**Background**

Warehouse and site crews carry tools and goods where trolleys can't go. They need a powered lower-body exoskeleton that takes a load on a trunk frame and leads its weight past the wearer to the floor. The maker is a small robotics firm with its own assembly and test benches. It can call on outside machining, casting, moulding, printing, sheet metal, sewing and electronics firms, and on catalogue suppliers.

**Goals**

- Carry 50 kg (490 N) on the trunk frame.
- Walk on the level with that load for an hour on one charge, with the standing knee bent up to 30 degrees.
- Squat with it on both legs to a knee bend of 100 degrees.
- Give 51 N m continuously at each powered joint, and turn it at 200 degrees a second.
- Let the hip move 100 degrees forward and 20 back, and the leg 25 degrees outward.
- Change batteries by hand, without tools.

**Constraints**

- Wearers weigh up to 100 kg. Their hip joints stand 920 to 1,000 mm above their shoe soles, and their hips are 300 to 350 mm across. They keep their own work shoes, up to 105 mm wide at the ball.
- Mass with batteries: at most 22 kg.
- It passes a doorway 700 mm wide.
- Supply: 48 V.
- A stop control lies within reach of the hand. Software must not be able to override it, and a stop must not drop the load. ISO 13482 applies.
- Use is indoors, at 0 to 40 °C, with dust and wet floors.
- Volume: 100 a year. Build cost: at most 20,000 euros.

---

**What the load asks of a leg**

The hard case is standing on one leg. Above that knee hang 50 kg of payload and about 17 kg of machine, 657 N together. With a 345 mm thigh, a 530 mm shank and the hip over the ankle, a knee bent 30 degrees stands 108 mm off the load line: 657 × 0.108 = 71 N m. In a squat to 100 degrees the lever is 310 mm, but two legs share the 64 kg above both knees: 314 × 0.31 = 97 N m. At the longest leg setting, 385 and 570 mm, the two figures become 78 and 108 N m. With the load's centre over the trunk frame's neck I estimate a hip on one leg at 88 N m, still to be tested; further back it is more, as the check shows.

So hips and knees get drives. A driven ankle would add over half a kilogram of motor, reducer and bearing at the far end of a swinging leg, so the ankle stays a passive ball joint. Side swing at the hip is passive too, damped by friction. That choice has a price, which I come to in the check.

**A drive flat enough for a doorway**

A screw actuator behind the thigh is slim, but over 120 degrees of knee travel its lever halves towards the ends. A 60 mm crank falls to 30 mm, and 113 N m then needs 3.8 kN. A rotary drive gives the same torque everywhere. With the motor in line on the joint, its 30 mm can would replace an 11 mm pulley and push each hip cap out from 295 to about 314 mm from the middle. Without a belt's step-down, the same motor and reducer would also give a third less torque. I set the motor beside the joint and join them with a belt. At the knee this also lifts the motor 192 mm up the thigh, where it costs less to swing.

The reducer is a size 20 strain wave set, 120 to 1. Pulleys of 20 and 30 teeth make it 180 to 1. A frameless motor of 0.42 N m gives 0.42 × 180 × 0.68 = 51 N m, and 7,600 rpm / 180 gives 253 degrees a second. At 19.4 A the knee reaches the reducer's 113 N m peak. The hip's driver stops at 16.3 A, or 95 N m. The next size of reducer has an 85 mm ring instead of 70, and would take all four housings from 95 to about 110 mm. I drew size 20 and accepted its peak; the check finds it too weak.

The cost aim decides how I buy this. Finished joint actuators are quick to fit, but four of them would eat much of the budget. I buy component sets and build them into the links, which then serve as housings.

A slim crossed roller bearing, 60 x 76 x 8, carries each output. Eight M5 screws clamp the reducer's cup between friction foils: 8 × 7 kN × 0.3 × 12 mm = 200 N m, well over the peak. An absolute encoder reads the output through the hollow input shaft.

**Pelvis, thigh and shank that fit the wearer**

One cross rod would have to hold the hip's 95 N m by friction on a 12.5 mm radius, which is 7.6 kN. Two 25 mm rods 65 mm apart turn it into a couple of 1.5 kN. Each waist link clamps on the front rod and its end plate on the rear one, and each side slides 66 mm inward. The thigh slides on a slotted plate from 335 to 385 mm, and the shank telescopes from 500 to 570 mm.

Both hips at their peak bend the back rod with about 146 N m. A 20 x 2 tube has a section modulus of 464 mm³, so it sees 315 MPa. I make it of quenched and tempered 42CrMo4, with a yield of about 750 MPa, rather than thicken an aluminium one. Stronger hip drives raise the stress in proportion, so the tube must be sized again with them.

No cuff ties the leg to the machine. A pad with a small load cell touches the outside of the thigh. With the shank at 530 mm the machine's knee stands 593 mm above the shoe's sole, higher than most wearers' own knees. With cuffs that mismatch would drag on the skin; without them the two legs simply bend side by side.

**A foot that weighs**

The shoe stands on a 6 mm plate, with four 2 kN load cells between it and a 4 mm lower plate. Wearer, payload and machine come to about 169 kg, or 1.66 kN, so one cell can carry a quiet stance alone. A walking peak of about 1.2 times that is 2.0 kN, its full range, so its overload limit must be confirmed or a larger cell fitted. Two cells sit at the toe's edge, where the foot rolls over. The upper plate bends at every step, so its inside corners are rounded, up to R30 at the heel block. Its fatigue life, with laser-cut edges, still has to be worked out. Foam tape closes the gap and is too soft to take load off the cells.

**Making a hundred**

At this volume dies and moulds don't pay. The links, forks and slides are milled from 7075 plate and bar. Pockets therefore open towards a face and have round corners, and the two seats of each joint are finished in one holding. Round drive pieces are turned, foot and back plates are laser-cut, and rods and tubes start as stock tube. Lightly stressed blocks are 6061. Covers and switch housings come to eleven shapes, 100 or 200 of each a year, so they are sintered from PA12 and painted. That leaves me free to add bosses and scoops without tooling.

**Power, leads and stopping**

Two packs of 48 V and 3.3 Ah hold 317 Wh and feed one leg each. They slide onto cradles and lock with a thumb screw. A 7 mm bus runs from the frame to each waist link and over the inner face of the hip to the thigh, with slack for the swing. The foot's lead coils inside the shank tube, so it follows the 70 mm of adjustment.

The stop button sits on the belt under the left hand. Each of its two contacts is the only feed of one supply switch in each leg, so software can't bypass it. The drivers stay alive on 12 V and brake a loaded leg down slowly.

**Building and servicing it**

The pelvis frame comes first, with its rods and main board. Each leg is built as a unit, from the waist link with its drive down to the foot, and slides onto the front rod; its end plate follows onto both rods. Back plate, packs and harness come last. Leads are plugged before the covers close. For service, the covers unscrew, the waist cover only once the end plate is off, and motor and reducer come out from the outer side, after encoder board and belt.

**Check against the brief**

- 50 kg squat to 100 degrees: to be tested. The knees need 97 N m of their 113 N m peak while the load's centre stays over the ankles, and all of it 50 mm further back. At the longest leg setting they need 108, and all of it only 17 mm further back, so the stronger drives must cover that too. The hips are only estimated, and a load behind the neck asks more of them, as worked out below.
- An hour's walk with 50 kg: missed at the steady rating. One-leg stance asks 71 to 78 N m of a knee and about 88 of a hip, or 201 with the load 200 mm behind the neck, against 51 continuous. The wearer gives the rest or rests between loads. All four drives need the next reducer size and a stronger motor, sized over a whole stride. They share the 2.7 kg left under the mass limit with the other changes listed below. Whether 317 Wh lasts an hour is to be tested.
- Joint speed: met at 48 V, 253 degrees a second against 200. Near empty, at 3 V a cell, a pack gives 39 V and at best about 205, so the speed under load there isn't shown and has to be worked out; the stronger motor must still reach 200. Joint torque: 51 N m by calculation, with no margin, so holding it continuously in the closed housing is to be tested.
- Movement: met. Hip 119 degrees forward and 25 back, knee 120, outward swing 30, against 100, 20, 100 and 25.
- Fit: met. Hip height runs from 898 to 1,018 mm above the shoe's sole, for 920 to 1,000. Between the legs, cables and pads leave 360 mm at the widest setting and under 300 at the narrowest, for hips of 300 to 350. The toe strap leaves 120 mm for a 105 mm shoe.
- Doorway: met, 613 mm of 700 over the rod plugs with the legs plumb.
- Mass: still open. The budget is 17 kg, but a link-by-link estimate adds up to about 19.3 as drawn, so it must be weighed. Whether the changes below fit into the 2.7 kg left has to be added up.
- Battery change without tools: met, with one thumb screw on each pack.
- Stop: within reach and hard-wired, so met. Lowering the load gently is to be tested. There are no holding brakes, so with a dead driver it is missed: that joint gives way against friction alone. Each motor needs a normally closed relay across its phases, which the main board lets go when a driver dies, so that the load sinks slowly. The same drag would halt a swinging leg and trip the wearer, so there it must wait until the foot lands; whether it tells that in time has to be tested.
- ISO 13482, dust, water and temperature: to be tested, once the risk assessment that the standard asks for is written.
- Cost: not costed, so the limit of 20,000 euros isn't shown; parts and assembly must be priced before release. Component reducers, printed covers and stock tube serve it.

The undriven side swing is the main weak spot. On one leg at the widest setting, the load tips the pelvis about the hinge with (55 kg × 0.227 m + 7 kg × 0.479 m) × 9.81 = 155 N m. The wearer's hip muscles or the inward stop must hold that. At the stop, the output bearing sees about 5.2 kN against 8.7 kN static, but its inner ring stays firmly seated only up to 60 N m of tilt. The fork's thinnest section reaches about 445 MPa, close to yield. The fork must be thicker and the inner ring clamped to hold more than 155 N m, and a stiff spring before the inward stop must spare the wearer's muscles. Its drag on the swinging leg has to be worked out. Full-load walking therefore starts on a test rig.

A load carrier bolts to the flat rear face of the trunk frame's neck, which has four M6 threads. One that only clamped round the neck could slip. At 7 N m the screws press with about 5.8 kN each, and friction holds 4 × 5.8 kN × 0.15 = 3.5 kN against the load's 490 N. With the load's centre 200 mm behind the face, 98 N m pull on the upper two, 36 mm above the face's lower edge: 1.4 kN each. The hips feel it more. Their 88 N m has the load's centre over the neck, in line with the front rod. From there it is 230 mm further back, which under an upright back adds 490 × 0.23 = 113 N m. That makes 201 N m on one leg and about 100 on each of two, above the 95 at which the hip's driver stops. Leaning forward shortens the lever, but the stronger drives must be sized with the load there. Carrying 50 kg on it is still to be tested.

None of the changes below is in the model that follows yet, and all of them hold up release:
- stronger drives
- phase relays
- side hinge: fork, bearing clamp and spring

design.py (build123d, millimetres) builds the pieces and their assembly, and ends with product, the parts list, where each made piece names the folder of its shop programs. Its other words: bodies: what moves as one, the first standing still; joins: how the copies of a body hold; joints: a tree, each at 0 in the pose drawn; stops: copies that meet at the end of a range; couples: gears, screws, belts and cables; cables: drawn only; order: each copy with the way it comes from, and how far; show: about six seconds of the product at work; carries: the load of its use; yearly: how many are made in a year; spec: the ratings, loads, sizes and flows of such a product; drives: what moves each axis; tools: tool points with their payload; balances: it walks, flies, swims or balances. Part 1 of 5:

FILE: design.py
"""Powered lower-body exoskeleton: twelve axes, with hips and knees driven through a belt and a strain wave reducer."""

import math
from collections import defaultdict
from functools import cache

from build123d import *

# A limb's pieces share its frame: origin on the joint, Y up the link, Z away from the wearer, z = 0 at the reducer's seat.
# The trunk's pieces: origin on the front cross rod, X forward, Y up the back rod, Z to the wearer's right.
# A foot's pieces: origin on the floor under the ankle, X forward, Y toward the other foot (right foot), Z up.
# Turned profiles are (radius, z) or (radius, z, chamfer); outlines are (x, y) or (x, y, corner radius).

RIGHT, LEFT = 1, -1
TRUNK_LEAN, WAIST_LEAN, PELVIS_ROLL = 19, 28, 5
THIGH_ANGLE = {RIGHT: 6, LEFT: 36}
KNEE_ANGLE = {RIGHT: 32, LEFT: 51}
SWING_ANGLE = {RIGHT: -5, LEFT: 5}
TOE_OUT = {RIGHT: 28, LEFT: 4}

# Skeleton
DRIVE_Y = 252  # reducer seats from the middle, at the widest setting
WAIST_L, THIGH_L, SHANK_L, ANKLE_H = 225, 345, 530, 82
HINGE_DROP, HINGE_Z = 85, -25
HIP_SWEEP, KNEE_FLEX, OVERTRAVEL = 72, 120, 5
SWING_IN, SWING_OUT = 10, 30
ANKLE_TURN, ANKLE_ROLL, ANKLE_FLEX, ANKLE_TOE_OUT, ANKLE_LEAN = 20, 15, 30, 14, 18
WIDTH_TRAVEL, THIGH_TRAVEL, SHANK_TRAVEL = 66, (-10, 40), (-30, 40)

# Fits and threads
PRESS, SLIP, BOND, LEAD_IN, REAM_STOCK = 0.006, 0.04, 0.1, 0.5, 0.3
TUBE_PLAY = 0.3  # on or in a tube as it is drawn
PITCH = {2: 0.4, 3: 0.5, 4: 0.7, 5: 0.8, 6: 1, 8: 1.25, 12: 1.75}
CLEAR = {3: 3.4, 4: 4.5, 5: 5.5, 6: 6.6}
COUNTERBORE = {3: 6.2, 4: 7.5, 5: 9.2}
CAP_HEAD = {3: (5.5, 2.5), 4: (7, 3), 5: (8.5, 4), 6: (10, 5)}  # ISO 4762: head, key
BUTTON_HEAD = {3: (5.7, 1.65, 2), 4: (7.6, 2.2, 2.5), 5: (9.5, 2.75, 3), 8: (14, 4.4, 5)}  # ISO 7380: head, height, key

# Reducer: strain wave cup set, size 20, high-torque series
RATIO = 120
SPLINE_D, SPLINE_W, SPLINE_PCD, SPLINE_SCREWS = 70, 7.5, 62, 16
CUP_R, CUP_Z, CUP_BOSS_Z, CUP_BOSS_D, CUP_BORE, CUP_PCD, CUP_SCREWS, CUP_THREAD = 25.2, -21.3, -17, 32, 16, 24, 8, 5
CUP_CLAMP_TOP, HUB_BORE = -12, 13
WAVE_BORE, WAVE_TOP, KEY_W, KEY_L, KEY_Z, KEY_SEAT = 9, 12.2, 3, 10, 6.2, 1.8

# Joint housing and output, round a crossed roller bearing 60 x 76 x 8
HOUSING_R, CASE_TOP, CASE_BACK, CASE_EDGE, FLOOR = 47.5, 11, -19, 1.5, 2.5
CASE_FLOOR = CASE_BACK + FLOOR
ROLLER_BORE, ROLLER_D, ROLLER_W, ROLLER_Z = 60, 76, 8, -18
ROLLER_TOP, ROLLER_SEAT, ROLLER_JOURNAL = ROLLER_Z + ROLLER_W, ROLLER_D - 0.01, ROLLER_BORE + PRESS
SEAT_688, SEAT_6800 = (d - PRESS for d in (16, 19))
SEAT_686 = 13.01  # it slides, on a wave washer
WEB_Z, WEB_BORE, RELIEF_D = -8, 53, 71
SLEEVE_D, SEAL_D, SEAL_W = 65, 73, 4
SLEEVE_Z, SLEEVE_PITCH, SLEEVE_SLOT_W, SLEEVE_SLOT_DEPTH, HUB_PILOT = -26, 0.75, 5, 1.5, 58  # the sleeve is the inner ring's nut, M60 x 0.75
HUB_RELIEF = (58.8, ROLLER_Z - 0.9, ROLLER_Z + 0.6)  # behind that thread: diameter, from, to
RETAINER_Z, RETAINER_PCD, RETAINER_SCREWS, RETAINER_SEAT = -26, 85, 6, -21.8
RETAINER_GAP, FOIL_T = 0.1, 0.15  # the retainer bears on the split ring alone
HUB_Z, HUB_FLOOR, OUTPUT_TOP, OUTPUT_BACK, OUTPUT_SEAT = -28, -22.1, -26.5, -36, -32
OUTPUT_R, OUTPUT_ANGLES, DOWEL_D = 23, (-26, 0, 26, 154, 180, 206), 4
STOP_R, STOP_D, STOP_L, STOP_SEAT, STOP_SOCKET, STOP_SLOT_W, STOP_SLOT_Z = 42.5, 6 + PRESS, 20, 5.98, 6.02, 6.6, -30
CARRIER_TOP, CARRIER_BOSS, INPUT_LOW_Z, INPUT_HIGH_Z, INPUT_TOP, BEARING_W = 14.5, (12.7, 20.5), -17, 13.5, 30, 5
RING_GROOVE, RING_T, RING_WALL = (19.9, INPUT_HIGH_Z + BEARING_W, INPUT_HIGH_Z + BEARING_W + 0.6), 0.5, 1.6  # of the spiral ring over the 6800: diameter, from, to
ENCODER_X, STANDOFF_L, ENCODER_ROD_D, ENCODER_ROD_Z, ENCODER_SHOULDER, MAGNET_Z = 22, 22, 3, -27.5, -18.5, 32
ENCODER_SEAT, ENCODER_SPIGOT, ENCODER_THREAD, MAGNET_CUP_Z = 2.5, 2.48, 2, 26
ENCODER_Z = CARRIER_TOP + STANDOFF_L

# Motor, frameless 50 x 14, and HTD 3M belt stage
STATOR_D, STATOR_BORE, STATOR_L, STATOR_Z, WINDING_H, ROTOR_BORE = 50, 35, 14, -9, 4, 26
CAN_R, CAN_Z, CAN_TOP, MOTOR_TOP, MOTOR_FLANGE_R, MOTOR_BLANK_R = 27, -16, 13.5, 16, 28.5, 36
MOTOR_SCREW_XY, BELT_TAKE_UP, MOTOR_LOW_Z, MOTOR_HIGH_Z, MOTOR_SHAFT_TOP = 22, 1, -14, 12, 32
FLOATING_SEAT, WAVE_ROOM, WAVE_T, WAVE_SQUEEZE = 16.01, 0.8, 0.15, 0.3  # the lower bearing slides, on a wave washer
LEAD_Z, LEAD_NOTCH, LEAD_FLOOR, LEAD_ANGLES, WINDING_GAP = 7.5, 7.5, 5.5, (-112, -68), 1
BELT_PITCH, BELT_W, MOTOR_TEETH, JOINT_TEETH, HIP_BELT_TEETH, KNEE_BELT_TEETH = 3, 9, 20, 30, 75, 153
PULLEY_Z, PULLEY_L, PULLEY_FLANGE, FLAT_DEPTH = 20, 12.7, 1.2, 0.5
JOINT_PULLEY_Z, JOINT_PULLEY_L = 21, 11
BELT_Z = PULLEY_Z + PULLEY_L / 2
MOTOR_PITCH_R, JOINT_PITCH_R = (n * BELT_PITCH / math.tau for n in (MOTOR_TEETH, JOINT_TEETH))


def belt_centres(teeth):
    run = (teeth - (MOTOR_TEETH + JOINT_TEETH) / 2) * BELT_PITCH / 2
    return round(run - (JOINT_PITCH_R - MOTOR_PITCH_R) ** 2 / (2 * run), 2)


def polar(radius, angle, centre=(0, 0)):
    return centre[0] + radius * math.cos(math.radians(angle)), centre[1] + radius * math.sin(math.radians(angle))


def circle_of(count, diameter, start=0, centre=(0, 0)):
    return [polar(diameter / 2, start + 360 * k / count, centre) for k in range(count)]


def pairs(x, *ys):
    return [(side * x, y) for y in ys for side in (-1, 1)]


HIP_MOTOR_Y, KNEE_MOTOR_Y = belt_centres(HIP_BELT_TEETH), belt_centres(KNEE_BELT_TEETH)
SPLINE_HOLES = circle_of(SPLINE_SCREWS, SPLINE_PCD, 180 / SPLINE_SCREWS)
CUP_HOLES = circle_of(CUP_SCREWS, CUP_PCD)
OUTPUT_SCREWS = [polar(OUTPUT_R, a) for a in OUTPUT_ANGLES]
MOTOR_SCREWS = pairs(MOTOR_SCREW_XY, -MOTOR_SCREW_XY, MOTOR_SCREW_XY)

# Boards and cables
BOARD_T, BOARD_LIFT, BOARD_SPACER_L, BOARD_WASHER_T = 1.6, 4, 5, 0.5
DRIVER_SIZE, DRIVER_HOLES = (34, 74), [(0, -33), (0, 33)]
ENCODER_SIZE, ENCODER_HOLES = (52, 20), pairs(ENCODER_X, 0)
MAIN_SIZE, MAIN_HOLES, MAIN_AT, BUZZER_AT = (54, 76), pairs(22, -33, 33), (-5, -60), (19, 2)
FOOT_BOARD_SIZE, FOOT_BOARD_HOLES, FOOT_BOARD_AT = (56, 30), pairs(24, 0), (-26, 17)
BOARD_CORNER, BOARD_HOLE, BUS_Z = 6, 3.2, -43
SINK_HALF, SINK_Y, GAP_PAD_T = 15, (3, 17), 1.5  # a driver's bridge gives its heat through a pad, squeezed from 2, to a step in the link
SINK_H = BOARD_LIFT - GAP_PAD_T
# Mated sockets and plugs: width, the socket's span along Y and its height, then where the lead leaves (y, z)
PLUGS = {"Bus plug": (10.2, (-2.6, 2.6), 10.7, (0, 19)), "Pack plug": (10.2, (2.5, 13), 5.2, (21, 2.6)), "Leg plug": (10.2, (2.5, 8), 5.2, (21, 2.6)), "Phase plug": (13.4, (-2.6, 2.6), 9.9, (0, 17)),
         "Low plug": (7, (-1.7, 2.6), 2.9, (4.6, 1.5)), **{f"Signal plug {ways}": (3.25 + 1.25 * ways, (-1.75, 2.5), 4.1, (0, 7.3)) for ways in (3, 4, 5, 6, 7)}}
POWER_PINS, POWER_PIN_HOLE = {"Bus plug": (2, 5), "Pack plug": (2, 5), "Leg plug": (2, 5), "Phase plug": (3, 3.5)}, 1.9  # XT30 and MR30: count, pitch
# Sockets on the boards: plug, x, y, turn
DRIVER_SOCKETS = {"bus a": ("Bus plug", -3.4, -17.2, 90), "bus b": ("Bus plug", 3.4, -17.2, 90), "phases": ("Phase plug", 0, 26.3, 0), "foot": ("Signal plug 7", -8, -26.2, 180), "hall": ("Signal plug 6", 8.5, -26.2, 180),
                  "pad": ("Signal plug 4", -9, -32.85, 180), "encoder": ("Signal plug 5", 9, -32.85, 180), "can a": ("Signal plug 3", -11.5, -18, 180), "can b": ("Signal plug 3", 11.5, -18, 180)}
MAIN_SOCKETS = {"right bus": ("Leg plug", -10, 22, -90), "left bus": ("Leg plug", -10, -22, -90), "right pack": ("Pack plug", -10, 7.5, -90), "left pack": ("Pack plug", -10, -7.5, -90),
                "power": ("Signal plug 4", -7, 33, 0), "control": ("Signal plug 7", 11.5, -32, 180), "right can": ("Signal plug 3", 2.5, 33, 0), "left can": ("Signal plug 3", -7, -33, 180)}
FOOT_SOCKETS = {"foot": ("Signal plug 4", -16, 0, 90), **{f"cell {k}": ("Signal plug 4", x, -10.5, 180) for k, x in enumerate((-15, 15, -5, 5))}}
ENCODER_SOCKET = ("Low plug", 12, 0, 0)  # on the underside
# A core of 1.5 mm2 is 2.3 across. Two and a 0.7 sheath are the pack lead; two and a signal lead lie within 5, and a 1 mm sheath makes them the bus
BUS_D, PACK_LEAD_D, FOOT_LEAD_D, CONTROL_LEAD_D, CORE_D, SIGNAL_D, WIRE_D = 7, 6, 4, 4, 2.3, 2, 1
SHEATH_END = 5  # inside a wall, behind the tie; from there the cores run singly
GROMMET_WALL, GROMMET_LIP, CLIP_AT = 1.5, 1.2, (0, -30)
PORT_W, PORT_L = 11, 17  # a slot that every plug passes; a slit grommet closes it
# Slack: on the waist link for the thigh's travel and swing, on the thigh for the knee's full bend
WAIST_BOW = [(-30, 125), (26, 65), (0, 25)]
KNEE_BOW = {RIGHT: [(0, 104, -44), (29, 88, -47), (29, 52, -50)], LEFT: [(9, 84, -44), (9, 52, -50), (-33, 48, -51)]}

# Covers
COVER_WALL, CAP_TOP, COVER_TOP, COVER_SEAT = 2, 43, 40, 35
HIP_CAP_R, HIP_CAP_FACE_R, HIP_CAP_FOOT_R, HIP_CAP_FOOT_Z, HIP_SCOOP_Z = 39, 33, 44.5, 14, 37
HIP_CAP_SCREWS = [polar(41, a) for a in (0, 180, 270)]
KNEE_CAP_R, KNEE_CAP_FACE_R, KNEE_CAP_SEAT, KNEE_CAP_SCREWS = 42, 30, 39.5, circle_of(4, 56, 45)
MOTOR_COVER_R = 38.5
MOTOR_COVER_SCREWS = [polar(33, a, (0, KNEE_MOTOR_Y)) for a in (-30, 30, 90, 150, 210)]
BOX_HALF, BOX_Y, NECK_HALF, SKIRT_Z = 31, (53, 148), 19, 17
WAIST_FACE_HALF, NOSE = 30, ((12, 44), (40, 72))
NOSE_TIP, RIB_W, SEAM_W, SEAM_DEPTH = (7, 36), 4, 0.8, 0.5
DISC_D, DISC_HOLE = 42, 36

# Waist link, with the kidney-shaped pod of the hip driver
WAIST_HALF, WAIST_BACK, WAIST_POCKET_HALF = 35, -5, 24
BOSS_X, BOSS_HALF, GUIDE_SCREW_Z, PINCH_X, PINCH_Z = (-26, 20), 21.5, -13, -19.5, -13  # the split clamp on the front rod
BOSS_SLIT_Z, BOSS_SLIT_X, BOSS_SLIT_Y, SAW_D = -5.5, (-60, -18), 31, 63  # the saw cuts that free its jaws
WAIST_FLOOR = WAIST_BACK + FLOOR
WAIST_COVER_SCREWS = pairs(28.5, 152, 190)
WAIST_GROMMETS = [(3, 185), (16, 168)]
POD_CENTRE, POD_R, POD_ANGLES, POD_HALF, POD_DUCT_Y = (23, 177), 97, (177, 212), 23, (124, 144)
POD_ENDS = [polar(POD_R, a, POD_CENTRE) for a in POD_ANGLES]
POD_AT = Pos(*polar(94.5, sum(POD_ANGLES) / 2, POD_CENTRE)) * Rot(0, 0, sum(POD_ANGLES) / 2)
POD_SCREW_R, POD_SCREW_SPREAD = 19, 40  # in the cover's rim: at the upper end's rear corner and at both of the lower end's
POD_SCREWS = [polar(POD_SCREW_R, POD_ANGLES[0] - 90 + POD_SCREW_SPREAD, POD_ENDS[0]), *[polar(POD_SCREW_R, POD_ANGLES[1] + 90 + k * POD_SCREW_SPREAD, POD_ENDS[1]) for k in (-1, 1)]]

# Cross rods and end plates
ROD_D, ROD_STOCK, ROD_GROUND, ROD_BORE, ROD_PITCH = 25, 25.4, 24.95, 20, 65
PLATE_FRONT_R, PLATE_REAR_R, PLATE_Z, PLATE_T, PLATE_PCD, PLATE_SCREWS, PLATE_SEAT = 32, 27, 41, 12, 38, 6, 7.8
PLATE_CLAMP_X, PLATE_CLAMP_SEAT, SLIT_W, SPACER_D = -ROD_PITCH - 18, 7, 1.2, 48
PLATE_GROOVE_R, PLATE_GROOVE_ANGLES, PLATE_GROOVE_DEPTH = 22, (-55, 55), 1.5
PLATE_DOWEL_D, PLATE_DOWEL_L, PLATE_DOWEL_DEPTH = 5, 40, 6
ROD_HALF = DRIVE_Y + PLATE_Z + PLATE_T
GUIDE_SLOT_W, SCREW_TIP_HOLE = 5.2, 5.1
WIDTH_GROOVE_W, WIDTH_GROOVE_FLOOR = 8, 11.2  # wider than its screw, which only ends the travel

# Hip fork, side hinge and thigh slide
FORK_HALF, FORK_GAP, FORK_FACE_Z, FORK_THROAT, KNUCKLE_R = 29, 25, -17, 14.5, 11
RIDGE_HALF, RIDGE_W, RIDGE_H = 18, 7, 22  # the outward stop, from the pin's axis
TAIL_FACE, TAIL_BACK, TAIL_ROOT, TAIL_REACH = -38, -47, 17, 34  # the inward stop
PIN_D, PIN_HEAD_D, BUSH_D, BUSH_L, BUSH_FLANGE_D, BUSH_FLANGE_T, SPRING_STACK = 12, 16, 14, 12, 20, 1, 1.9
FORK_PLAY, PIN_KEY_X, PIN_KEYWAY_W, PIN_KEYWAY_L, PIN_KEYWAY_FLOOR = 0.2, -21, 3.2, 4, 4.4
SLIDE_HALF, SLIDE_T, SLIDE_L, EYE_R, RAIL_H, RAIL_Y = 14, 12, 178, 11.5, 4, (146, 218)
TONGUE_TAPER, TONGUE_BLEND, LUG_BLEND = (-24, -18), 20, 5.2  # the tongue and the sensor's lug run out into the plate
SLIDE_FACE = CASE_BACK - HINGE_Z
SLIDE_BACK = SLIDE_FACE - SLIDE_T
HINGE_Y = THIGH_L - HINGE_DROP
PAD_Y, PAD_H, PAD_T, PAD_FOAM_T, PAD_SCREWS = -64, 56, 3, 8, [(0, -5), (0, 5)]
SENSOR_Y, SENSOR_FOOT, SENSOR_HALF, SENSOR_H, SENSOR_SEAT, SENSOR_SCREWS = (-10, 37), 19, 6, 17, 8, [(0, 23), (0, 32)]  # from the middle of its loaded end
SENSOR_AT = Vector(5, -78, SLIDE_BACK - SENSOR_HALF - 1)  # on edge, so that it bends fore and aft
ANGLE_FOOT, ANGLE_WEB, ANGLE_T, ANGLE_L = 25, 20, 5, 34  # the pad's bracket
ANGLE_AT = SENSOR_AT + (-SENSOR_H - ANGLE_T, SENSOR_Y[0] + ANGLE_L, SENSOR_HALF - ANGLE_WEB)

# Thigh case
THIGH_HALF, THIGH_HEAD_R, FLANK_Z = 32.5, 40, -6
CROWN_HALF, CROWN_H, CROWN_TOP, CROWN_BLEND = 13, 7, 5, 4.5  # the lug over the motor cover
THIGH_CLAMP_Y = (134, 152)
THIGH_COVER_SCREWS = pairs(26, 59, 106)
THIGH_BOARD_Y, THIGH_BUS_AT, THIGH_PAD_AT, THIGH_FOOT_AT = 85, (23, 135), (-23, 135), (-23, 81)

# Shank and ankle
SHANK_Z, OUTER_D, INNER_D, TUBE_WALL = -51, 25, 20, 2
SOCKET_HALF, SOCKET_Y, SOCKET_EAR_Z, SOCKET_BACK, SOCKET_PIN_Y = 15.5, (-46, 16), -42, -67, -30
OUTER_Y, INNER_Y = (-300, -2), (-467, -215)
CLAMP_Y, CLAMP_R, CLAMP_SPLIT_Y, CLAMP_GUIDE_Y, CLAMP_SCREW_Y, CLAMP_SCREW_Z, CLAMP_LUG_HALF = (-345, -272), 16, -313, -306, (-323, -337), 16, 11
CLAMP_GROOVE_Y = -283
CLAMP_GAP, CABLE_SLOT_Y, COIL_HOLE = 3.2, (-438, -422), 17
FERRULE_D, FERRULE_Y = 24, (-489, -445)
BALL_D, BALL_SHANK_L, STUD_REACH, POST_T, POST_HALF, POST_BASE_T = 16, 35, 18, 12, 12, 5
POST_SCREWS = pairs(17, 13.5)

# Foot
TREAD_T, LOWER_T, UPPER_T, CELL_H, CELL_D, CELL_THREAD, SOLE_SEAL_W = 4, 4, 6, 5, 26, 7.5, 5
UPPER_Z = TREAD_T + LOWER_T + CELL_H
DECK_Z = UPPER_Z + UPPER_T
HEEL_X, BLOCK_FRONT, BLOCK_Y, BLOCK_TOP, BLOCK_ROOF, TOE_X, SOLE_Y, SOLE_HALF = -68, 26, (-30, 41), 52, 7, 230, 96, 46
BLOCK_WALL, BLOCK_CORNER, BLOCK_SCREW_INSET = 3, 13, 9
BLOCK_SCREWS = [(x, y) for x in (HEEL_X + BLOCK_SCREW_INSET, BLOCK_FRONT - BLOCK_SCREW_INSET) for y in (BLOCK_Y[0] + BLOCK_SCREW_INSET, BLOCK_Y[1] - BLOCK_SCREW_INSET)]
CELLS = [(-46, 100), (4, -9), *[(TOE_X - 20, SOLE_Y + y) for y in (20, -20)]]  # under heel, ankle post and the edge that the foot rolls over
FOOT_LEAD_AT, CELL_LEAD_AT = (FOOT_BOARD_AT[0] + FOOT_SOCKETS["foot"][1], FOOT_BOARD_AT[1]), (FOOT_BOARD_AT[0], -13)
CELL_SEAL_D, CELL_SEAL_X, GLAND_D, GLAND_PITCH, GLAND_THREAD, GLAND_H = 16, (-4.5, 4.5, -1.5, 1.5), 12, 1.5, 8, 17
WEB_T, WEB_NARROW, WEB_WIDE, LAP, LAP_SWEEP, STRAP_BEND = 2, 25, 50, 4, 60, 3  # where a strap's ends overlap, one lies LAP outside the other
STRAP_Z = UPPER_Z - WEB_T / 2 + STRAP_BEND
FOOT_STRAPS = {"Heel": (12, -48, 53, 104, 44), "Instep": (60, 32, 56, 130, 32), "Toe": (168, 14, 61, 70, 34)}  # place, lean, half width, height, corner radius
STRAP_SLOT_W, STRAP_SLOT_PLAY, STRAP_BAR = 4.5, 1.2, 6
EAR_R, HEEL_BLEND, INSTEP_BLEND, TOE_BLEND, BLOCK_BLEND = 7, 4, 10, 15, 30  # of the upper plate's ears and their roots

# Central frame, back and harness
FRAME_HALF, FRAME_TOP, FRAME_BOTTOM, FRAME_FRONT, FRAME_NECK, FRAME_REAR, FRAME_WALL, LID_T = 22, 120, -106, 30, 18, -85, 7, 3
FRAME_BEVEL, FRAME_SIDE_HOLES = 4, [(-19, 50), (0, 50)]
LID_SCREWS = [(26, -102), (-35, -102), (26, -18), (-50, -24)]
LOAD_SEAT_X, LOAD_SCREWS = -30, [(y, z) for z, y in pairs(14, 78, 108)]  # the neck's rear face, on which a load carrier is bolted
FRAME_LEDGE_Z, FRAME_LEDGE, FRAME_PORT_Z = 0, 11, -13.5
FRAME_PORTS = {cable: [(MAIN_AT[1] - y, FRAME_PORT_Z) for kind, _, y, _ in MAIN_SOCKETS.values() if kind == plug] for cable, plug in ((BUS_D, "Leg plug"), (PACK_LEAD_D, "Pack plug"))}
BACK_ROD_D, BACK_ROD_WALL, BACK_ROD_X, BACK_ROD_Y, BACK_SCREW_Y, BACK_SCREW_SEAT = 20, 2, -6, (66, 478), 90, 16
COLLAR_Y, COLLAR_R, COLLAR_H, COLLAR_SCREW_Z = (313, 396), 14, 14, 9
COLLAR_SEAM_ANGLES, COLLAR_SAW_D = (90, 270), 32
BACK_X, BACK_T, BELT_Y, BRACKET_H, BRACKET_SCREW_PITCH, BRACKET_SEAT = 42, 3, 38, 48, 24, 30
BACK_FACE = BACK_X + BACK_T
LUMBAR_SCREWS = pairs(15, -14, 14)
LUMBAR_T, LUMBAR_H, FOAM_T, HEAD_ROOM, PAD_HEAD_ROOM = 3, 90, 10, 12, 18
BELT_FRONT, BELT_HALF, BELT_CORNER, BELT_TAIL_SWEEP, CHEST_TAIL = 315, 165, 76, 35, 70
BELT_BUCKLE_L, CHEST_BUCKLE_L, BUCKLE_BAR, BUCKLE_LIP = 72, 64, 17, 7  # the bar and the lip, from the buckle's end
DOUBLED, RETURN_ANGLE = 2.5, 30  # a spare end lies so far outside its strap, and comes down from the bar at this angle
SLIDER_HALF, SLIDER_WALL, SLIDER_HEAD = 15, 2, (31, 42)
SHOULDER_Z, SHOULDER_SCREW_Y = 63, (385, 405)
SHOULDER_Y, COLLARBONE, BELLY = (372, 464), Vector(196, 442), Vector(BELT_FRONT + WEB_T, 110)
ADJUSTER_AT, ADJUSTER_L, SHOULDER_TAIL, CHEST_AT = 68, 36, 170, 200  # down the straps' front run, from the collarbone
PACK_Z, PACK_Y, PACK_SIZE, CRADLE_T, CRADLE_HALF, PACK_SCREW_Y = 66, 225, (72, 250, 23), 6, 18, (-100, 100)
HOOK_Y, HOOK_L, HOOK_W, HOOK_T, PACK_STROKE, PACK_PLAY = (-95, 15, 100), 12, 4, 2.5, 14, 0.4  # unevenly spaced, so that a pack goes on one way only
PACK_LUG_Y, PACK_LUG_L, PACK_LUG_T = 138, 19, 5
THUMB_L, THUMB_HEAD, THUMB_DISC, THUMB_H, THUMB_COLLAR, THUMB_KNURLS = 10, 16, 3.5, 9.5, 8, 46  # DIN 464 M4
CONTACT_X, CONTACT_Z, CONTACT_D, CONTACT_GRIP, CONTACT_REACH, CRADLE_FOOT = 5, 12, 4, 0.04, 8, 14
SWITCH_X, SWITCH_H, SWITCH_HALF, SWITCH_WALL, BUTTON_AT, BUTTON_D = (-52, -2), 40, 40, 2.5, (-20, -126), 16
POWER_DEPTH = 22  # behind the panel
SWITCH_SCREWS, SWITCH_LEAD_X, SWITCH_LEAD_Z = [(-24, z) for z in (-12, 10)], MAIN_AT[0] + MAIN_SOCKETS["power"][1], -20.5
SWITCH_LID_SCREWS = [(SWITCH_X[0] + 5, z) for z in (-35, 35)] + [(SWITCH_X[1] - 5, 0)]

# Control box on the belt's left side, with the stop button and the assist key on top
CONTROL_X, CONTROL_HALF, CONTROL_DEPTH, CONTROL_Z, CONTROL_SCREWS = 200, (36, 25), 34, 18, pairs(31, -17, 17)
STOP_BUTTON_X, ASSIST_KEY_X, CONTROL_PORT_Y = -15, 17, -6
LID_PORT = (MAIN_AT[0] + MAIN_SOCKETS["control"][1], MAIN_AT[1] - MAIN_SOCKETS["control"][2])

# Stop button
MUSHROOM_D = 16  # threaded body in the hole
MUSHROOM_COLLAR = 20  # collar diameter
MUSHROOM_COLLAR_H = 5  # collar height
MUSHROOM_HEAD = 30  # mushroom head diameter
MUSHROOM_HEAD_H = 14  # head height
MUSHROOM_RISE = 27  # head's top above the panel, without a key
MUSHROOM_TRAVEL = 4  # travel to the latch
MUSHROOM_PANEL = 2  # panel thickness that it is drawn for
MUSHROOM_MAX_PANEL = 3.5  # thickest panel
MUSHROOM_NUT = 20  # fixing ring diameter
MUSHROOM_NUT_H = 4  # fixing ring height
MUSHROOM_DEEP = 28  # depth behind the panel's front, without solder tabs
MUSHROOM_BLOCK_W = 8.8  # width of one contact block
MUSHROOM_BLOCK_L = 17.8  # length of the contact blocks
MUSHROOM_BLOCKS = 2  # contact blocks side by side
MUSHROOM_TERM_W = 2.8  # solder tab's width
MUSHROOM_TERM_T = 0.5  # solder tab's thickness
MUSHROOM_TERM_L = 6  # solder tab's length

HUB_PROFILE = [(HUB_BORE / 2, HUB_Z), ((HUB_PILOT - SLIP) / 2, HUB_Z, 0.3), ((HUB_PILOT - SLIP) / 2, SLEEVE_Z), ((ROLLER_BORE - SLIP) / 2, SLEEVE_Z, LEAD_IN), ((ROLLER_BORE - SLIP) / 2, ROLLER_Z - 0.5),
               (ROLLER_JOURNAL / 2, ROLLER_Z), (ROLLER_JOURNAL / 2, ROLLER_TOP), (32, ROLLER_TOP), (32, WEB_Z - 0.5, 0.3), (WEB_BORE / 2, WEB_Z - 0.5, LEAD_IN), (WEB_BORE / 2, HUB_FLOOR), (HUB_BORE / 2, HUB_FLOOR, LEAD_IN)]
CUP_CLAMP_PROFILE = [(ENCODER_SEAT / 2, ENCODER_ROD_Z), ((HUB_BORE - SLIP) / 2, ENCODER_ROD_Z, LEAD_IN), ((HUB_BORE - SLIP) / 2, CUP_Z), ((CUP_BORE - SLIP) / 2, CUP_Z, LEAD_IN), ((CUP_BORE - SLIP) / 2, CUP_BOSS_Z),
                     (CUP_BOSS_D / 2, CUP_BOSS_Z, 0.3), (CUP_BOSS_D / 2, CUP_CLAMP_TOP), (SEAT_686 / 2, CUP_CLAMP_TOP, 0.3), (SEAT_686 / 2, INPUT_LOW_Z - WAVE_ROOM), (5, INPUT_LOW_Z - WAVE_ROOM), (5, ENCODER_SHOULDER),
                     (ENCODER_SEAT / 2, ENCODER_SHOULDER)]
SLEEVE_PROFILE = [(ROLLER_BORE / 2, SLEEVE_Z), (SLEEVE_D / 2, SLEEVE_Z, LEAD_IN), (SLEEVE_D / 2, ROLLER_Z, 0.3), (ROLLER_BORE / 2, ROLLER_Z)]
RETAINER_PROFILE = [(SEAL_D / 2, RETAINER_Z, LEAD_IN), (HOUSING_R, RETAINER_Z, LEAD_IN), (HOUSING_R, CASE_BACK - RETAINER_GAP), ((ROLLER_D - SLIP) / 2, CASE_BACK - RETAINER_GAP), ((ROLLER_D - SLIP) / 2, ROLLER_Z, 0.3),
                    (RELIEF_D / 2, ROLLER_Z), (RELIEF_D / 2, RETAINER_Z + SEAL_W), (SEAL_D / 2, RETAINER_Z + SEAL_W)]
CARRIER_PROFILE = [(26, SPLINE_W), ((SPLINE_D - SLIP) / 2, SPLINE_W, LEAD_IN), ((SPLINE_D - SLIP) / 2, CARRIER_TOP, LEAD_IN), (15, CARRIER_TOP), (15, CARRIER_BOSS[1], 2), (SEAT_6800 / 2, CARRIER_BOSS[1], 0.3),
                   (SEAT_6800 / 2, INPUT_HIGH_Z), (8, INPUT_HIGH_Z), (8, CARRIER_BOSS[0]), (11.5, CARRIER_BOSS[0]), (11.5, SPLINE_W + 1), (26, SPLINE_W + 1)]
LOW_JOURNAL, HIGH_JOURNAL, MOTOR_JOURNAL = 5.975, 9.975, 8.004  # the input shaft is bonded into its bearings
INPUT_PROFILE = [(1.75, INPUT_LOW_Z), (LOW_JOURNAL / 2, INPUT_LOW_Z, 0.3), (LOW_JOURNAL / 2, INPUT_LOW_Z + BEARING_W), (3.9, INPUT_LOW_Z + BEARING_W), (3.9, -9), (WAVE_BORE / 2 - 0.01, -8), (WAVE_BORE / 2 - 0.01, WAVE_TOP), (6, WAVE_TOP),
                 (6, INPUT_HIGH_Z), (HIGH_JOURNAL / 2, INPUT_HIGH_Z), (HIGH_JOURNAL / 2, INPUT_TOP, LEAD_IN), (3, INPUT_TOP), (3, INPUT_TOP - 5), (1.75, INPUT_TOP - 5)]
CIRCLIP_GROOVE = (8.6, -1.1, 0)  # DIN 471 9 x 1: diameter, from, to
ENCODER_ROD_PROFILE = [(0, ENCODER_ROD_Z), (ENCODER_SPIGOT / 2, ENCODER_ROD_Z, 0.3), (ENCODER_SPIGOT / 2, ENCODER_SHOULDER), (ENCODER_ROD_D / 2, ENCODER_SHOULDER), (ENCODER_ROD_D / 2, MAGNET_CUP_Z),
                       (ENCODER_THREAD / 2, MAGNET_CUP_Z), (ENCODER_THREAD / 2, MAGNET_Z - 1, 0.3), (0, MAGNET_Z - 1)]
ENCODER_RELIEF = (1.5, MAGNET_CUP_Z, MAGNET_CUP_Z + 1.2)  # behind the thread: diameter, from, to
MAGNET_CUP_PROFILE = [(ENCODER_THREAD / 2, MAGNET_CUP_Z), (2.5, MAGNET_CUP_Z, 0.3), (2.5, INPUT_TOP + 0.5), (4, INPUT_TOP + 0.5), (4, MAGNET_Z + 2.5, 0.2), (3.05, MAGNET_Z + 2.5), (3.05, MAGNET_Z), (ENCODER_THREAD / 2, MAGNET_Z)]
CAN_PROFILE = [(5.5, CAN_Z), (CAN_R, CAN_Z, LEAD_IN), (CAN_R, CASE_TOP), (MOTOR_BLANK_R, CASE_TOP), (MOTOR_BLANK_R, CAN_TOP), ((STATOR_D + SLIP) / 2, CAN_TOP, LEAD_IN), ((STATOR_D + SLIP) / 2, STATOR_Z),
               (FLOATING_SEAT / 2, STATOR_Z, 0.3), (FLOATING_SEAT / 2, MOTOR_LOW_Z - WAVE_ROOM), (5.5, MOTOR_LOW_Z - WAVE_ROOM)]
MOTOR_CAP_PROFILE = [(SEAT_688 / 2, MOTOR_HIGH_Z, 0.3), (STATOR_D / 2, MOTOR_HIGH_Z, 0.3), (STATOR_D / 2, CAN_TOP), (MOTOR_BLANK_R, CAN_TOP), (MOTOR_BLANK_R, MOTOR_TOP), (12, MOTOR_TOP), (12, PULLEY_Z - 1, LEAD_IN),
                     (6.5, PULLEY_Z - 1), (6.5, MOTOR_HIGH_Z + BEARING_W), (SEAT_688 / 2, MOTOR_HIGH_Z + BEARING_W)]
MOTOR_SHAFT_PROFILE = [(0, MOTOR_LOW_Z), (MOTOR_JOURNAL / 2, MOTOR_LOW_Z, LEAD_IN), (MOTOR_JOURNAL / 2, STATOR_Z), (5, STATOR_Z), (5, STATOR_Z + 1), ((ROTOR_BORE - SLIP) / 2, STATOR_Z + 1, LEAD_IN), ((ROTOR_BORE - SLIP) / 2, 7), (14, 7), (14, 8.5),
                       (5, 8.5), (5, MOTOR_HIGH_Z), (MOTOR_JOURNAL / 2, MOTOR_HIGH_Z), (MOTOR_JOURNAL / 2, PULLEY_Z - 3), (3.99, PULLEY_Z - 2), (3.99, MOTOR_SHAFT_TOP, LEAD_IN), (0, MOTOR_SHAFT_TOP)]
DAMPING_ROD_PROFILE = [(0, -FORK_HALF - 2), ((PIN_HEAD_D - SLIP) / 2, -FORK_HALF - 2, 1), ((PIN_HEAD_D - SLIP) / 2, -FORK_GAP / 2, 0.3), ((PIN_D - SLIP) / 2, -FORK_GAP / 2, 0.5), ((PIN_D - SLIP) / 2, FORK_HALF - 1, LEAD_IN), (0, FORK_HALF - 1)]
DAMPING_THREAD = 15
GUIDE_PROFILE = [(5, -10), ((INNER_D - TUBE_PLAY) / 2 - TUBE_WALL, -10, LEAD_IN), ((INNER_D - TUBE_PLAY) / 2 - TUBE_WALL, 0), ((OUTER_D - TUBE_PLAY) / 2 - TUBE_WALL, 0), ((OUTER_D - TUBE_PLAY) / 2 - TUBE_WALL, 8, 1), (5, 8, 2)]
SPACER_PROFILE = [(ROD_D / 2 + 0.5, CASE_TOP, LEAD_IN), (SPACER_D / 2, CASE_TOP, LEAD_IN), (SPACER_D / 2, PLATE_Z, LEAD_IN), (ROD_D / 2 + 0.5, PLATE_Z, LEAD_IN)]
KNEE_FLANGE_PROFILE = [(0, OUTPUT_BACK), (32, OUTPUT_BACK), (41, OUTPUT_SEAT), (HOUSING_R, OUTPUT_SEAT, 1), (HOUSING_R, OUTPUT_TOP, LEAD_IN), (HUB_PILOT / 2, OUTPUT_TOP, 0.3), (HUB_PILOT / 2, HUB_Z),
                       (CUP_BOSS_D / 2, HUB_Z), (CUP_BOSS_D / 2, OUTPUT_SEAT), (0, OUTPUT_SEAT)]
FERRULE_PROFILE = [(6, FERRULE_Y[0]), (9.5, FERRULE_Y[0]), (FERRULE_D / 2, FERRULE_Y[0] + 8), (FERRULE_D / 2, FERRULE_Y[1], 0.8), ((INNER_D + BOND) / 2, FERRULE_Y[1], 0.3), ((INNER_D + BOND) / 2, INNER_Y[0]), (6, INNER_Y[0])]
DISC_PROFILE = [(0, COVER_TOP - 4), (DISC_HOLE / 2 - 0.15, COVER_TOP - 4, LEAD_IN), (DISC_HOLE / 2 - 0.15, COVER_TOP), (DISC_D / 2, COVER_TOP), (DISC_D / 2, COVER_TOP + 2, 0.8), (0, COVER_TOP + 2)]
ROD_PLUG_PROFILE = [(0, -10), ((ROD_BORE - TUBE_PLAY) / 2, -10, LEAD_IN), ((ROD_BORE - TUBE_PLAY) / 2, 0), (10.8, 0), (10.8, 1.5, 0.8), (0, 1.5)]
ROD_CAP_PROFILE = [(0, -12), ((BACK_ROD_D - TUBE_PLAY) / 2 - BACK_ROD_WALL, -12, LEAD_IN), ((BACK_ROD_D - TUBE_PLAY) / 2 - BACK_ROD_WALL, 0), (12, 0, LEAD_IN), (12, 7, 1.5), (0, 7)]

# Planes for cross holes: ALONG_X takes (y, z), ALONG_Y takes (z, x)
ALONG_X, ALONG_Y = Plane.YZ, Plane.ZX
CUT, KEEP = Mode.SUBTRACT, Mode.INTERSECT


# ---------------------------------------------------------------- sketches and features

def chamfered(profile):
    """The corners of a turned profile, with its chamfers worked in."""
    points = []
    for before, corner, after in zip(profile[-1:] + profile[:-1], profile, profile[1:] + profile[:1]):
        here = Vector(corner[:2])
        if len(corner) == 2:
            points.append(corner)
        else:
            points += [tuple(here + (Vector(p[:2]) - here).normalized() * corner[2])[:2] for p in (before, after)]
    return points


def corner_arc(before, here, after, radius):
    """Start, middle and end of the arc that rounds a corner."""
    u, v = (before - here).normalized(), (after - here).normalized()
    half = math.radians(u.get_angle(v)) / 2
    return here + u * (radius / math.tan(half)), here + (u + v).normalized() * (radius / math.sin(half) - radius), here + v * (radius / math.tan(half))


def closed(arcs):
    """The face inside a round of arcs and sharp corners, joined by straight lines."""
    with BuildSketch(mode=Mode.PRIVATE) as sketch:
        with BuildLine():
            for arc, following in zip(arcs, arcs[1:] + arcs[:1]):
                if len(arc) == 3:
                    ThreePointArc(*arc)
                if (following[0] - arc[-1]).length > 1e-4:
                    Line(arc[-1], following[0])
        make_face()
    return sketch.sketch


def outline(points):
    """A polygon with rounded corners."""
    spots = [Vector(p[:2]) for p in points]
    return closed([corner_arc(spots[k - 1], spots[k], spots[(k + 1) % len(spots)], p[2]) if len(p) == 3 else (spots[k],) for k, p in enumerate(points)])


def mirrored(half):
    """Both halves of an outline that is symmetric about Y."""
    return half + [(-p[0], *p[1:]) for p in half[::-1]]


def rectangle(x0, x1, y0, y1, radius=0):
    return outline([(x, y, radius) if radius else (x, y) for x, y in ((x0, y0), (x1, y0), (x1, y1), (x0, y1))])


def wrapped(circles):
    """Tangents laid anticlockwise round circles (x, y, radius); a negative radius is a hollow."""
    normals = []
    for (x0, y0, r0), (x1, y1, r1) in zip(circles, circles[1:] + circles[:1]):
        normals.append(math.degrees(math.atan2(y1 - y0, x1 - x0) - math.acos(round((r0 - r1) / math.hypot(x1 - x0, y1 - y0), 12))))
    arcs = []
    for (x, y, r), start, end in zip(circles, normals[-1:] + normals[:-1], normals):
        sweep = (end - start) % 360 if r > 0 else -((start - end) % 360)
        arcs.append([Vector(polar(r, start + sweep * t, (x, y))) for t in (0, 0.5, 1)])
    return closed(arcs)


def slot(a, b, width):
    return wrapped([(*a, width / 2), (*b, width / 2)])


def arc_slot(centre, radius, angles, width):
    first, last = (polar(radius, a, centre) for a in angles)
    return wrapped([(*first, width / 2), (*centre, radius + width / 2), (*last, width / 2), (*centre, width / 2 - radius)])


def port(at, margin=0):
    """A cable's slot, along Y."""
    return slot(*[(at[0], at[1] + end * (PORT_L - PORT_W) / 2) for end in (-1, 1)], PORT_W + 2 * margin)


def beside(path, distance):
    """A path with rounded corners, moved to its left."""
    spots, moved = [Vector(p[:2]) for p in path], []
    for k, point in enumerate(path):
        u = (spots[max(k, 1)] - spots[max(k, 1) - 1]).normalized()
        v = (spots[k + 1] - spots[k]).normalized() if k < len(path) - 1 else u
        at = spots[k] + Vector(-u.Y - v.Y, u.X + v.X) * (distance / (1 + u.dot(v)))
        moved.append((at.X, at.Y, point[2] - distance * math.copysign(1, u.cross(v).Z)) if len(point) == 3 else (at.X, at.Y))
    return moved


def band(path, thickness):
    """The edge view of a strip that is bent along a path."""
    return outline(beside(path, -thickness / 2) + beside(path, thickness / 2)[::-1])


def prism(sketch, start, end, mode=Mode.ADD, plane=Plane.XY):
    extrude(plane.offset(start) * sketch, end - start, dir=plane.z_dir, mode=mode)


def revolved(sketch, mode=Mode.ADD, at=(0, 0)):
    revolve(Pos(*at) * (Plane.XZ * sketch), Axis((*at, 0), (0, 0, 1)), mode=mode)


def turned(profile, mode=Mode.ADD, at=(0, 0)):
    revolved(outline(chamfered(profile)), mode, at)


def rounds(points, diameter, start, end, mode=Mode.ADD, plane=Plane.XY):
    with Locations([plane.location * Pos(*p, (start + end) / 2) for p in points]):
        Cylinder(diameter / 2, abs(end - start), mode=mode)


def holes(points, diameter, start, end, plane=Plane.XY):
    rounds(points, diameter, start, end, CUT, plane)


def blind_threads(points, size, mouth, end, plane=Plane.XY):
    """Tapped from mouth to end, and drilled three pitches further."""
    holes(points, size, mouth, end, plane)
    holes(points, size - PITCH[size], end, end + math.copysign(3 * PITCH[size], end - mouth), plane)


def dowel_holes(points, diameter, mouth, end):
    """Reamed from mouth to end, and drilled half a diameter further."""
    holes(points, diameter, mouth, end)
    holes(points, diameter - REAM_STOCK, end, end + math.copysign(diameter / 2, end - mouth))


def counterbores(points, size, mouth, seat, end, plane=Plane.XY):
    holes(points, COUNTERBORE[size], mouth, seat, plane)
    holes(points, CLEAR[size], seat, end, plane)


def lead_ins(points, diameter, mouth, outward, plane=Plane.XY):
    with Locations([plane.location * Pos(*p, mouth - outward * LEAD_IN / 2) for p in points]):
        Cone(*(diameter / 2, diameter / 2 + LEAD_IN)[::outward], LEAD_IN, mode=CUT)


def handed(part, side, plane=Plane.YZ):
    with BuildPart() as piece:
        add(part)
        if side == LEFT:
            mirror(about=plane, mode=Mode.REPLACE)
    return piece.part


def make_turned(profile):
    with BuildPart() as piece:
        turned(profile)
    return piece.part


def make_ring(bore, diameter, start, end):
    return make_turned([(bore / 2, start), (diameter / 2, start), (diameter / 2, end), (bore / 2, end)])


CENTRE = [(0, 0)]


# ---------------------------------------------------------------- the drive, shared by hips and knees

def cut_drive_seats(motor_y, stop_angles):
    """Seats of reducer, output bearing, stop pin and motor in a link"""
    holes(CENTRE, SPLINE_D, 0, CASE_TOP)
    holes(CENTRE, WEB_BORE, WEB_Z, 0)
    holes(CENTRE, RELIEF_D, ROLLER_TOP, WEB_Z)
    holes(CENTRE, ROLLER_SEAT, CASE_BACK, ROLLER_TOP)
    lead_ins(CENTRE, SPLINE_D, CASE_TOP, 1)
    lead_ins(CENTRE, ROLLER_SEAT, CASE_BACK, -1)
    holes(SPLINE_HOLES, 3, WEB_Z, 0)
    blind_threads(circle_of(RETAINER_SCREWS, RETAINER_PCD), 4, CASE_BACK, CASE_BACK + 9)
    dowel_holes([polar(STOP_R, angle - 90) for angle in stop_angles], STOP_SOCKET, CASE_BACK, STOP_SLOT_Z + STOP_L + 1)
    prism(slot((0, motor_y - BELT_TAKE_UP), (0, motor_y + BELT_TAKE_UP), 2 * CAN_R + 0.6), CASE_FLOOR, CASE_TOP, CUT)
    blind_threads([(x, motor_y + y) for x, y in MOTOR_SCREWS], 3, CASE_TOP, CASE_TOP - 8)


def add_board_posts(at, floor):
    """Two tongues that stand out from a pocket's ends and carry a driver board"""
    tongue = outline(mirrored([(4, 29, 3.9), (4, 39, 5.5), (10, 39), (10, 41)]))
    for turn in (0, 180):
        prism(at * Rot(0, 0, turn) * tongue, floor, floor + BOARD_LIFT)
    holes([tuple((at * Pos(*p)).position)[:2] for p in DRIVER_HOLES], 3, floor - FLOOR, floor + BOARD_LIFT)


def cut_stop_slot(sweep):
    """The arc in which the stop pin runs"""
    prism(arc_slot((0, 0), STOP_R, (-90 - sweep, -90 + sweep), STOP_SLOT_W), STOP_SLOT_Z, OUTPUT_TOP, CUT)


def cut_motor_flange(start, end):
    """Four slotted ears, on which the motor slides to tension its belt."""
    with BuildSketch(mode=Mode.PRIVATE) as flange:
        Circle(MOTOR_FLANGE_R)
        with PolarLocations(26, 4, 45):
            RectangleRounded(19, 8, 3.5)
        fillet(flange.vertices().filter_by(lambda v: abs(math.hypot(v.X, v.Y) - MOTOR_FLANGE_R) < 0.01 and abs(v.Y) > 1), 4.5)
    with BuildSketch(mode=Mode.PRIVATE) as waste:
        Circle(MOTOR_BLANK_R + 1)
        add(flange.sketch, mode=CUT)
        with Locations(MOTOR_SCREWS):
            SlotCenterToCenter(2 * BELT_TAKE_UP, CLEAR[3], rotation=90)
    prism(waste.sketch, start, end, CUT)


def make_output_hub():
    with BuildPart() as hub:
        turned(HUB_PROFILE)
        revolved(rectangle(HUB_RELIEF[0] / 2, SLEEVE_D / 2, *HUB_RELIEF[1:]), CUT)
        holes(CUP_HOLES, CUP_THREAD, HUB_Z, HUB_FLOOR)
        holes(OUTPUT_SCREWS, 5, HUB_Z, HUB_FLOOR)
        holes([(0, OUTPUT_R)], DOWEL_D, HUB_Z, HUB_FLOOR)
    return hub.part


def make_cup_ring(start, end):
    with BuildPart() as ring:
        rounds(CENTRE, CUP_BOSS_D, start, end)
        holes(CENTRE, CUP_BORE + 0.4, start, end)
        holes(CUP_HOLES, CLEAR[CUP_THREAD], start, end)
    return ring.part


def make_cup_shim():
    """Keeps the flexspline's diaphragm clear of the hub's floor, with a friction foil on each face."""
    return make_cup_ring(HUB_FLOOR + FOIL_T, CUP_Z - FOIL_T)


def make_cup_clamp():
    """Centres and clamps the flexspline, and guides the input shaft's floating 686 bearing."""
    with BuildPart() as clamp:
        turned(CUP_CLAMP_PROFILE)
        holes(CUP_HOLES, CLEAR[CUP_THREAD], CUP_BOSS_Z, CUP_CLAMP_TOP)
    return clamp.part

def make_seal_sleeve():
    """The seal runs on it, and it clamps the inner ring: 50 N m on its face slots give 4 kN, under which the ring stays seated up to 60 N m of tilt."""
    with BuildPart() as sleeve:
        turned(SLEEVE_PROFILE)
        with Locations((0, 0, SLEEVE_Z)), PolarLocations(ROLLER_BORE / 2, 4):
            Box(10, SLEEVE_SLOT_W, 2 * SLEEVE_SLOT_DEPTH, mode=CUT)
    return sleeve.part


def make_bearing_retainer():
    with BuildPart() as retainer:
        turned(RETAINER_PROFILE)
        counterbores(circle_of(RETAINER_SCREWS, RETAINER_PCD), 4, RETAINER_Z, RETAINER_SEAT, CASE_BACK)
        holes([(0, -STOP_R)], STOP_SEAT, RETAINER_Z, CASE_BACK)
    return retainer.part


def make_input_carrier():
    """Closes the grease room, and holds the input shaft's 6800 bearing both ways, between a lip and a ring."""
    with BuildPart() as carrier:
        turned(CARRIER_PROFILE)
        holes(CENTRE, *RING_GROOVE)
        holes(SPLINE_HOLES, CLEAR[3], SPLINE_W, CARRIER_TOP)
        holes(ENCODER_HOLES + KNEE_CAP_SCREWS, 3, SPLINE_W, CARRIER_TOP)
    return carrier.part


def make_input_shaft():
    with BuildPart() as shaft:
        turned(INPUT_PROFILE)
        revolved(rectangle(CIRCLIP_GROOVE[0] / 2, WAVE_BORE, *CIRCLIP_GROOVE[1:]), CUT)
        prism(slot((KEY_Z - (KEY_L - KEY_W) / 2, 0), (KEY_Z + (KEY_L - KEY_W) / 2, 0), KEY_W), WAVE_BORE / 2 - KEY_SEAT, WAVE_BORE, CUT, ALONG_Y)  # DIN 6885 A 3 x 3 x 10
        prism(rectangle(-5, 5, 5 - FLAT_DEPTH, 6), PULLEY_Z + 2, INPUT_TOP, CUT)
    return shaft.part


def make_encoder_rod():
    """Slid into the cup clamp up to its shoulder and bonded, with a sleeve in the 686's seat that centres it while it cures; the magnet's cup screws onto its tip."""
    with BuildPart() as rod:
        turned(ENCODER_ROD_PROFILE)
        revolved(rectangle(ENCODER_RELIEF[0] / 2, ENCODER_ROD_D, *ENCODER_RELIEF[1:]), CUT)
    return rod.part


def make_magnet_cup():
    return make_turned(MAGNET_CUP_PROFILE)


def make_motor_can():
    with BuildPart() as can:
        turned(CAN_PROFILE)
        revolved(rectangle(11, STATOR_D / 2 - 1, STATOR_Z - WINDING_H - WINDING_GAP, STATOR_Z), CUT)
        cut_motor_flange(CASE_TOP, CAN_TOP)
        for angle in LEAD_ANGLES:  # the stator's leads drop in with their plugs on
            prism(Rot(0, 0, angle) * rectangle(STATOR_D / 2 - 1, MOTOR_BLANK_R, -LEAD_NOTCH / 2, LEAD_NOTCH / 2), LEAD_FLOOR, CAN_TOP, CUT)
    return can.part


def make_motor_cap():
    with BuildPart() as cap:
        turned(MOTOR_CAP_PROFILE)
        cut_motor_flange(CAN_TOP, MOTOR_TOP)
    return cap.part


def make_motor_shaft():
    with BuildPart() as shaft:
        turned(MOTOR_SHAFT_PROFILE)
        prism(rectangle(-4, 4, 4 - FLAT_DEPTH, 5), PULLEY_Z + 2, MOTOR_SHAFT_TOP, CUT)
    return shaft.part


def bare_board(size, screws, sockets=()):
    with BuildPart() as board:
        with BuildSketch():
            RectangleRounded(*size, BOARD_CORNER)
        extrude(amount=BOARD_T)
        holes(screws, BOARD_HOLE, 0, BOARD_T)
        for kind, x, y, turn in sockets:
            if kind in POWER_PINS:
                count, pitch = POWER_PINS[kind]
                holes([polar(pitch * (k - (count - 1) / 2), turn, (x, y)) for k in range(count)], POWER_PIN_HOLE, 0, BOARD_T)
    return board.part


def make_driver_board():
    return bare_board(DRIVER_SIZE, DRIVER_HOLES, DRIVER_SOCKETS.values())


def make_encoder_board():
    return bare_board(ENCODER_SIZE, ENCODER_HOLES)


def make_main_board():
    return bare_board(MAIN_SIZE, MAIN_HOLES, MAIN_SOCKETS.values())


def make_foot_board():
    return bare_board(FOOT_BOARD_SIZE, FOOT_BOARD_HOLES)


# ---------------------------------------------------------------- waist link

ROD_AT, PLATE_DOWELS = [(0, WAIST_L)], circle_of(2, PLATE_PCD, 90)
HIP_ROUND, FRONT_FLARE, REAR_FLARE = (0, 0, HOUSING_R), (WAIST_HALF + 60, 62, -60), (-58, 56, -20)


@cache
def waist_link(slit=True):
    pod = POD_HALF + CASE_EDGE
    with BuildPart() as link:
        prism(wrapped([HIP_ROUND, FRONT_FLARE, (0, WAIST_L, WAIST_HALF), (-WAIST_HALF - 4.5, 152, -4.5), (*POD_ENDS[0], pod), (*POD_CENTRE, POD_R + pod), (*POD_ENDS[1], pod), REAR_FLARE]), WAIST_BACK, CASE_TOP)
        chamfer(link.edges().group_by(Axis.Z)[-1], CASE_EDGE)
        prism(wrapped([HIP_ROUND, FRONT_FLARE, (0, HIP_MOTOR_Y, WAIST_HALF), REAR_FLARE]), CASE_BACK, WAIST_BACK)
        prism(rectangle(*BOSS_X, WAIST_L - BOSS_HALF, WAIST_L + BOSS_HALF, 1.5), CASE_BACK, WAIST_BACK)
        # Cable room, driver pocket and the duct between them
        prism(rectangle(-WAIST_POCKET_HALF, WAIST_POCKET_HALF, 106, 195, 7), WAIST_FLOOR, CASE_TOP, CUT)
        prism(rectangle(-17, 17, 90, 115), WAIST_FLOOR, CASE_TOP, CUT)
        prism(POD_AT * rectangle(-18, 18, -39, 39, 7), WAIST_FLOOR + SINK_H, CASE_TOP, CUT)
        for end, edge in zip((-39, 39), SINK_Y):
            prism(POD_AT * outline(mirrored([(18, end, 7), (18, edge, 3)])), WAIST_FLOOR, WAIST_FLOOR + SINK_H, CUT)
        prism(rectangle(-58, -10, *POD_DUCT_Y, 5.5), WAIST_FLOOR + SINK_H, CASE_TOP, CUT)
        add_board_posts(POD_AT, WAIST_FLOOR)
        cut_drive_seats(HIP_MOTOR_Y, [0])
        for at in WAIST_GROMMETS:
            prism(port(at), WAIST_BACK, WAIST_FLOOR, CUT)
        # Cross rod with its clamp and guide screw, and the end plate
        holes(ROD_AT, ROD_D, CASE_BACK, CASE_TOP)
        lead_ins(ROD_AT, ROD_D, CASE_BACK, -1)
        holes([(GUIDE_SCREW_Z, 0)], 5, WAIST_L, WAIST_L + BOSS_HALF, ALONG_Y)
        holes([(PINCH_Z, PINCH_X)], CLEAR[6], WAIST_L, WAIST_L + BOSS_HALF, ALONG_Y)
        holes([(PINCH_Z, PINCH_X)], 6, WAIST_L - BOSS_HALF, WAIST_L, ALONG_Y)
        if slit:
            prism(rectangle(BOSS_X[0], 0, WAIST_L - CLAMP_GAP / 2, WAIST_L + CLAMP_GAP / 2), CASE_BACK, BOSS_SLIT_Z, CUT)
            for jaw in (-1, 1):
                prism(slot(*[(x, WAIST_L + jaw * BOSS_SLIT_Y) for x in BOSS_SLIT_X], SAW_D), BOSS_SLIT_Z - SLIT_W, BOSS_SLIT_Z, CUT)
        blind_threads(circle_of(PLATE_SCREWS, PLATE_PCD, -TRUNK_LEAN - WAIST_LEAN, ROD_AT[0]), 4, CASE_TOP, CASE_TOP - 9)
        dowel_holes(circle_of(2, PLATE_PCD, 90 - TRUNK_LEAN - WAIST_LEAN, ROD_AT[0]), PLATE_DOWEL_D, CASE_TOP, CASE_TOP - PLATE_DOWEL_DEPTH)
        # Covers
        blind_threads(HIP_CAP_SCREWS + POD_SCREWS, 3, CASE_TOP, CASE_TOP - 8)
        holes(WAIST_COVER_SCREWS, CLEAR[3], WAIST_BACK, CASE_TOP)
    return link.part


def make_right_waist_link():
    return handed(waist_link(), RIGHT)


def make_left_waist_link():
    return handed(waist_link(), LEFT)


def waist_hood(inset, top):
    """The drafted body from which hip cap and waist cover are cut."""
    base = WAIST_HALF - CASE_EDGE
    half = base + (WAIST_FACE_HALF - base) * (top - CASE_TOP) / (COVER_TOP - CASE_TOP)
    side = [(base - inset, CASE_TOP), (half - inset, top - inset, 1.5)]
    with BuildPart(mode=Mode.PRIVATE) as hood:
        prism(outline([(p[1], p[0], *p[2:]) for p in mirrored(side)]), 0, WAIST_L, plane=ALONG_Y)
        revolve(Pos(0, WAIST_L) * (Plane.XZ * outline([(0, CASE_TOP), *side, (0, top - inset)])), Axis((0, WAIST_L, 0), (0, 0, 1)), 180)
    return hood.part


def above_nose(gap):
    """All that lies beyond the seam between hip cap and waist cover."""
    return outline(mirrored([(NOSE[0][0], NOSE[0][1] - gap, 6), (NOSE[1][0], NOSE[1][1] - gap), (NOSE[1][0], 2 * WAIST_L)]))


def hip_cap_body(inset):
    with BuildPart(mode=Mode.PRIVATE) as body:
        turned([(0, CASE_TOP), (HIP_CAP_R - 1.6 * inset, CASE_TOP), (HIP_CAP_R - 1.6 * inset, CAP_TOP - inset, HIP_CAP_R - HIP_CAP_FACE_R - inset), (0, CAP_TOP - inset)])
        add(waist_hood(inset, CAP_TOP))
        turned([(0, HIP_SCOOP_Z - inset), (34, HIP_SCOOP_Z - inset), (60, CAP_TOP + 1 - inset), (0, CAP_TOP + 1 - inset)], CUT, (0, HIP_MOTOR_Y))
    return body.part
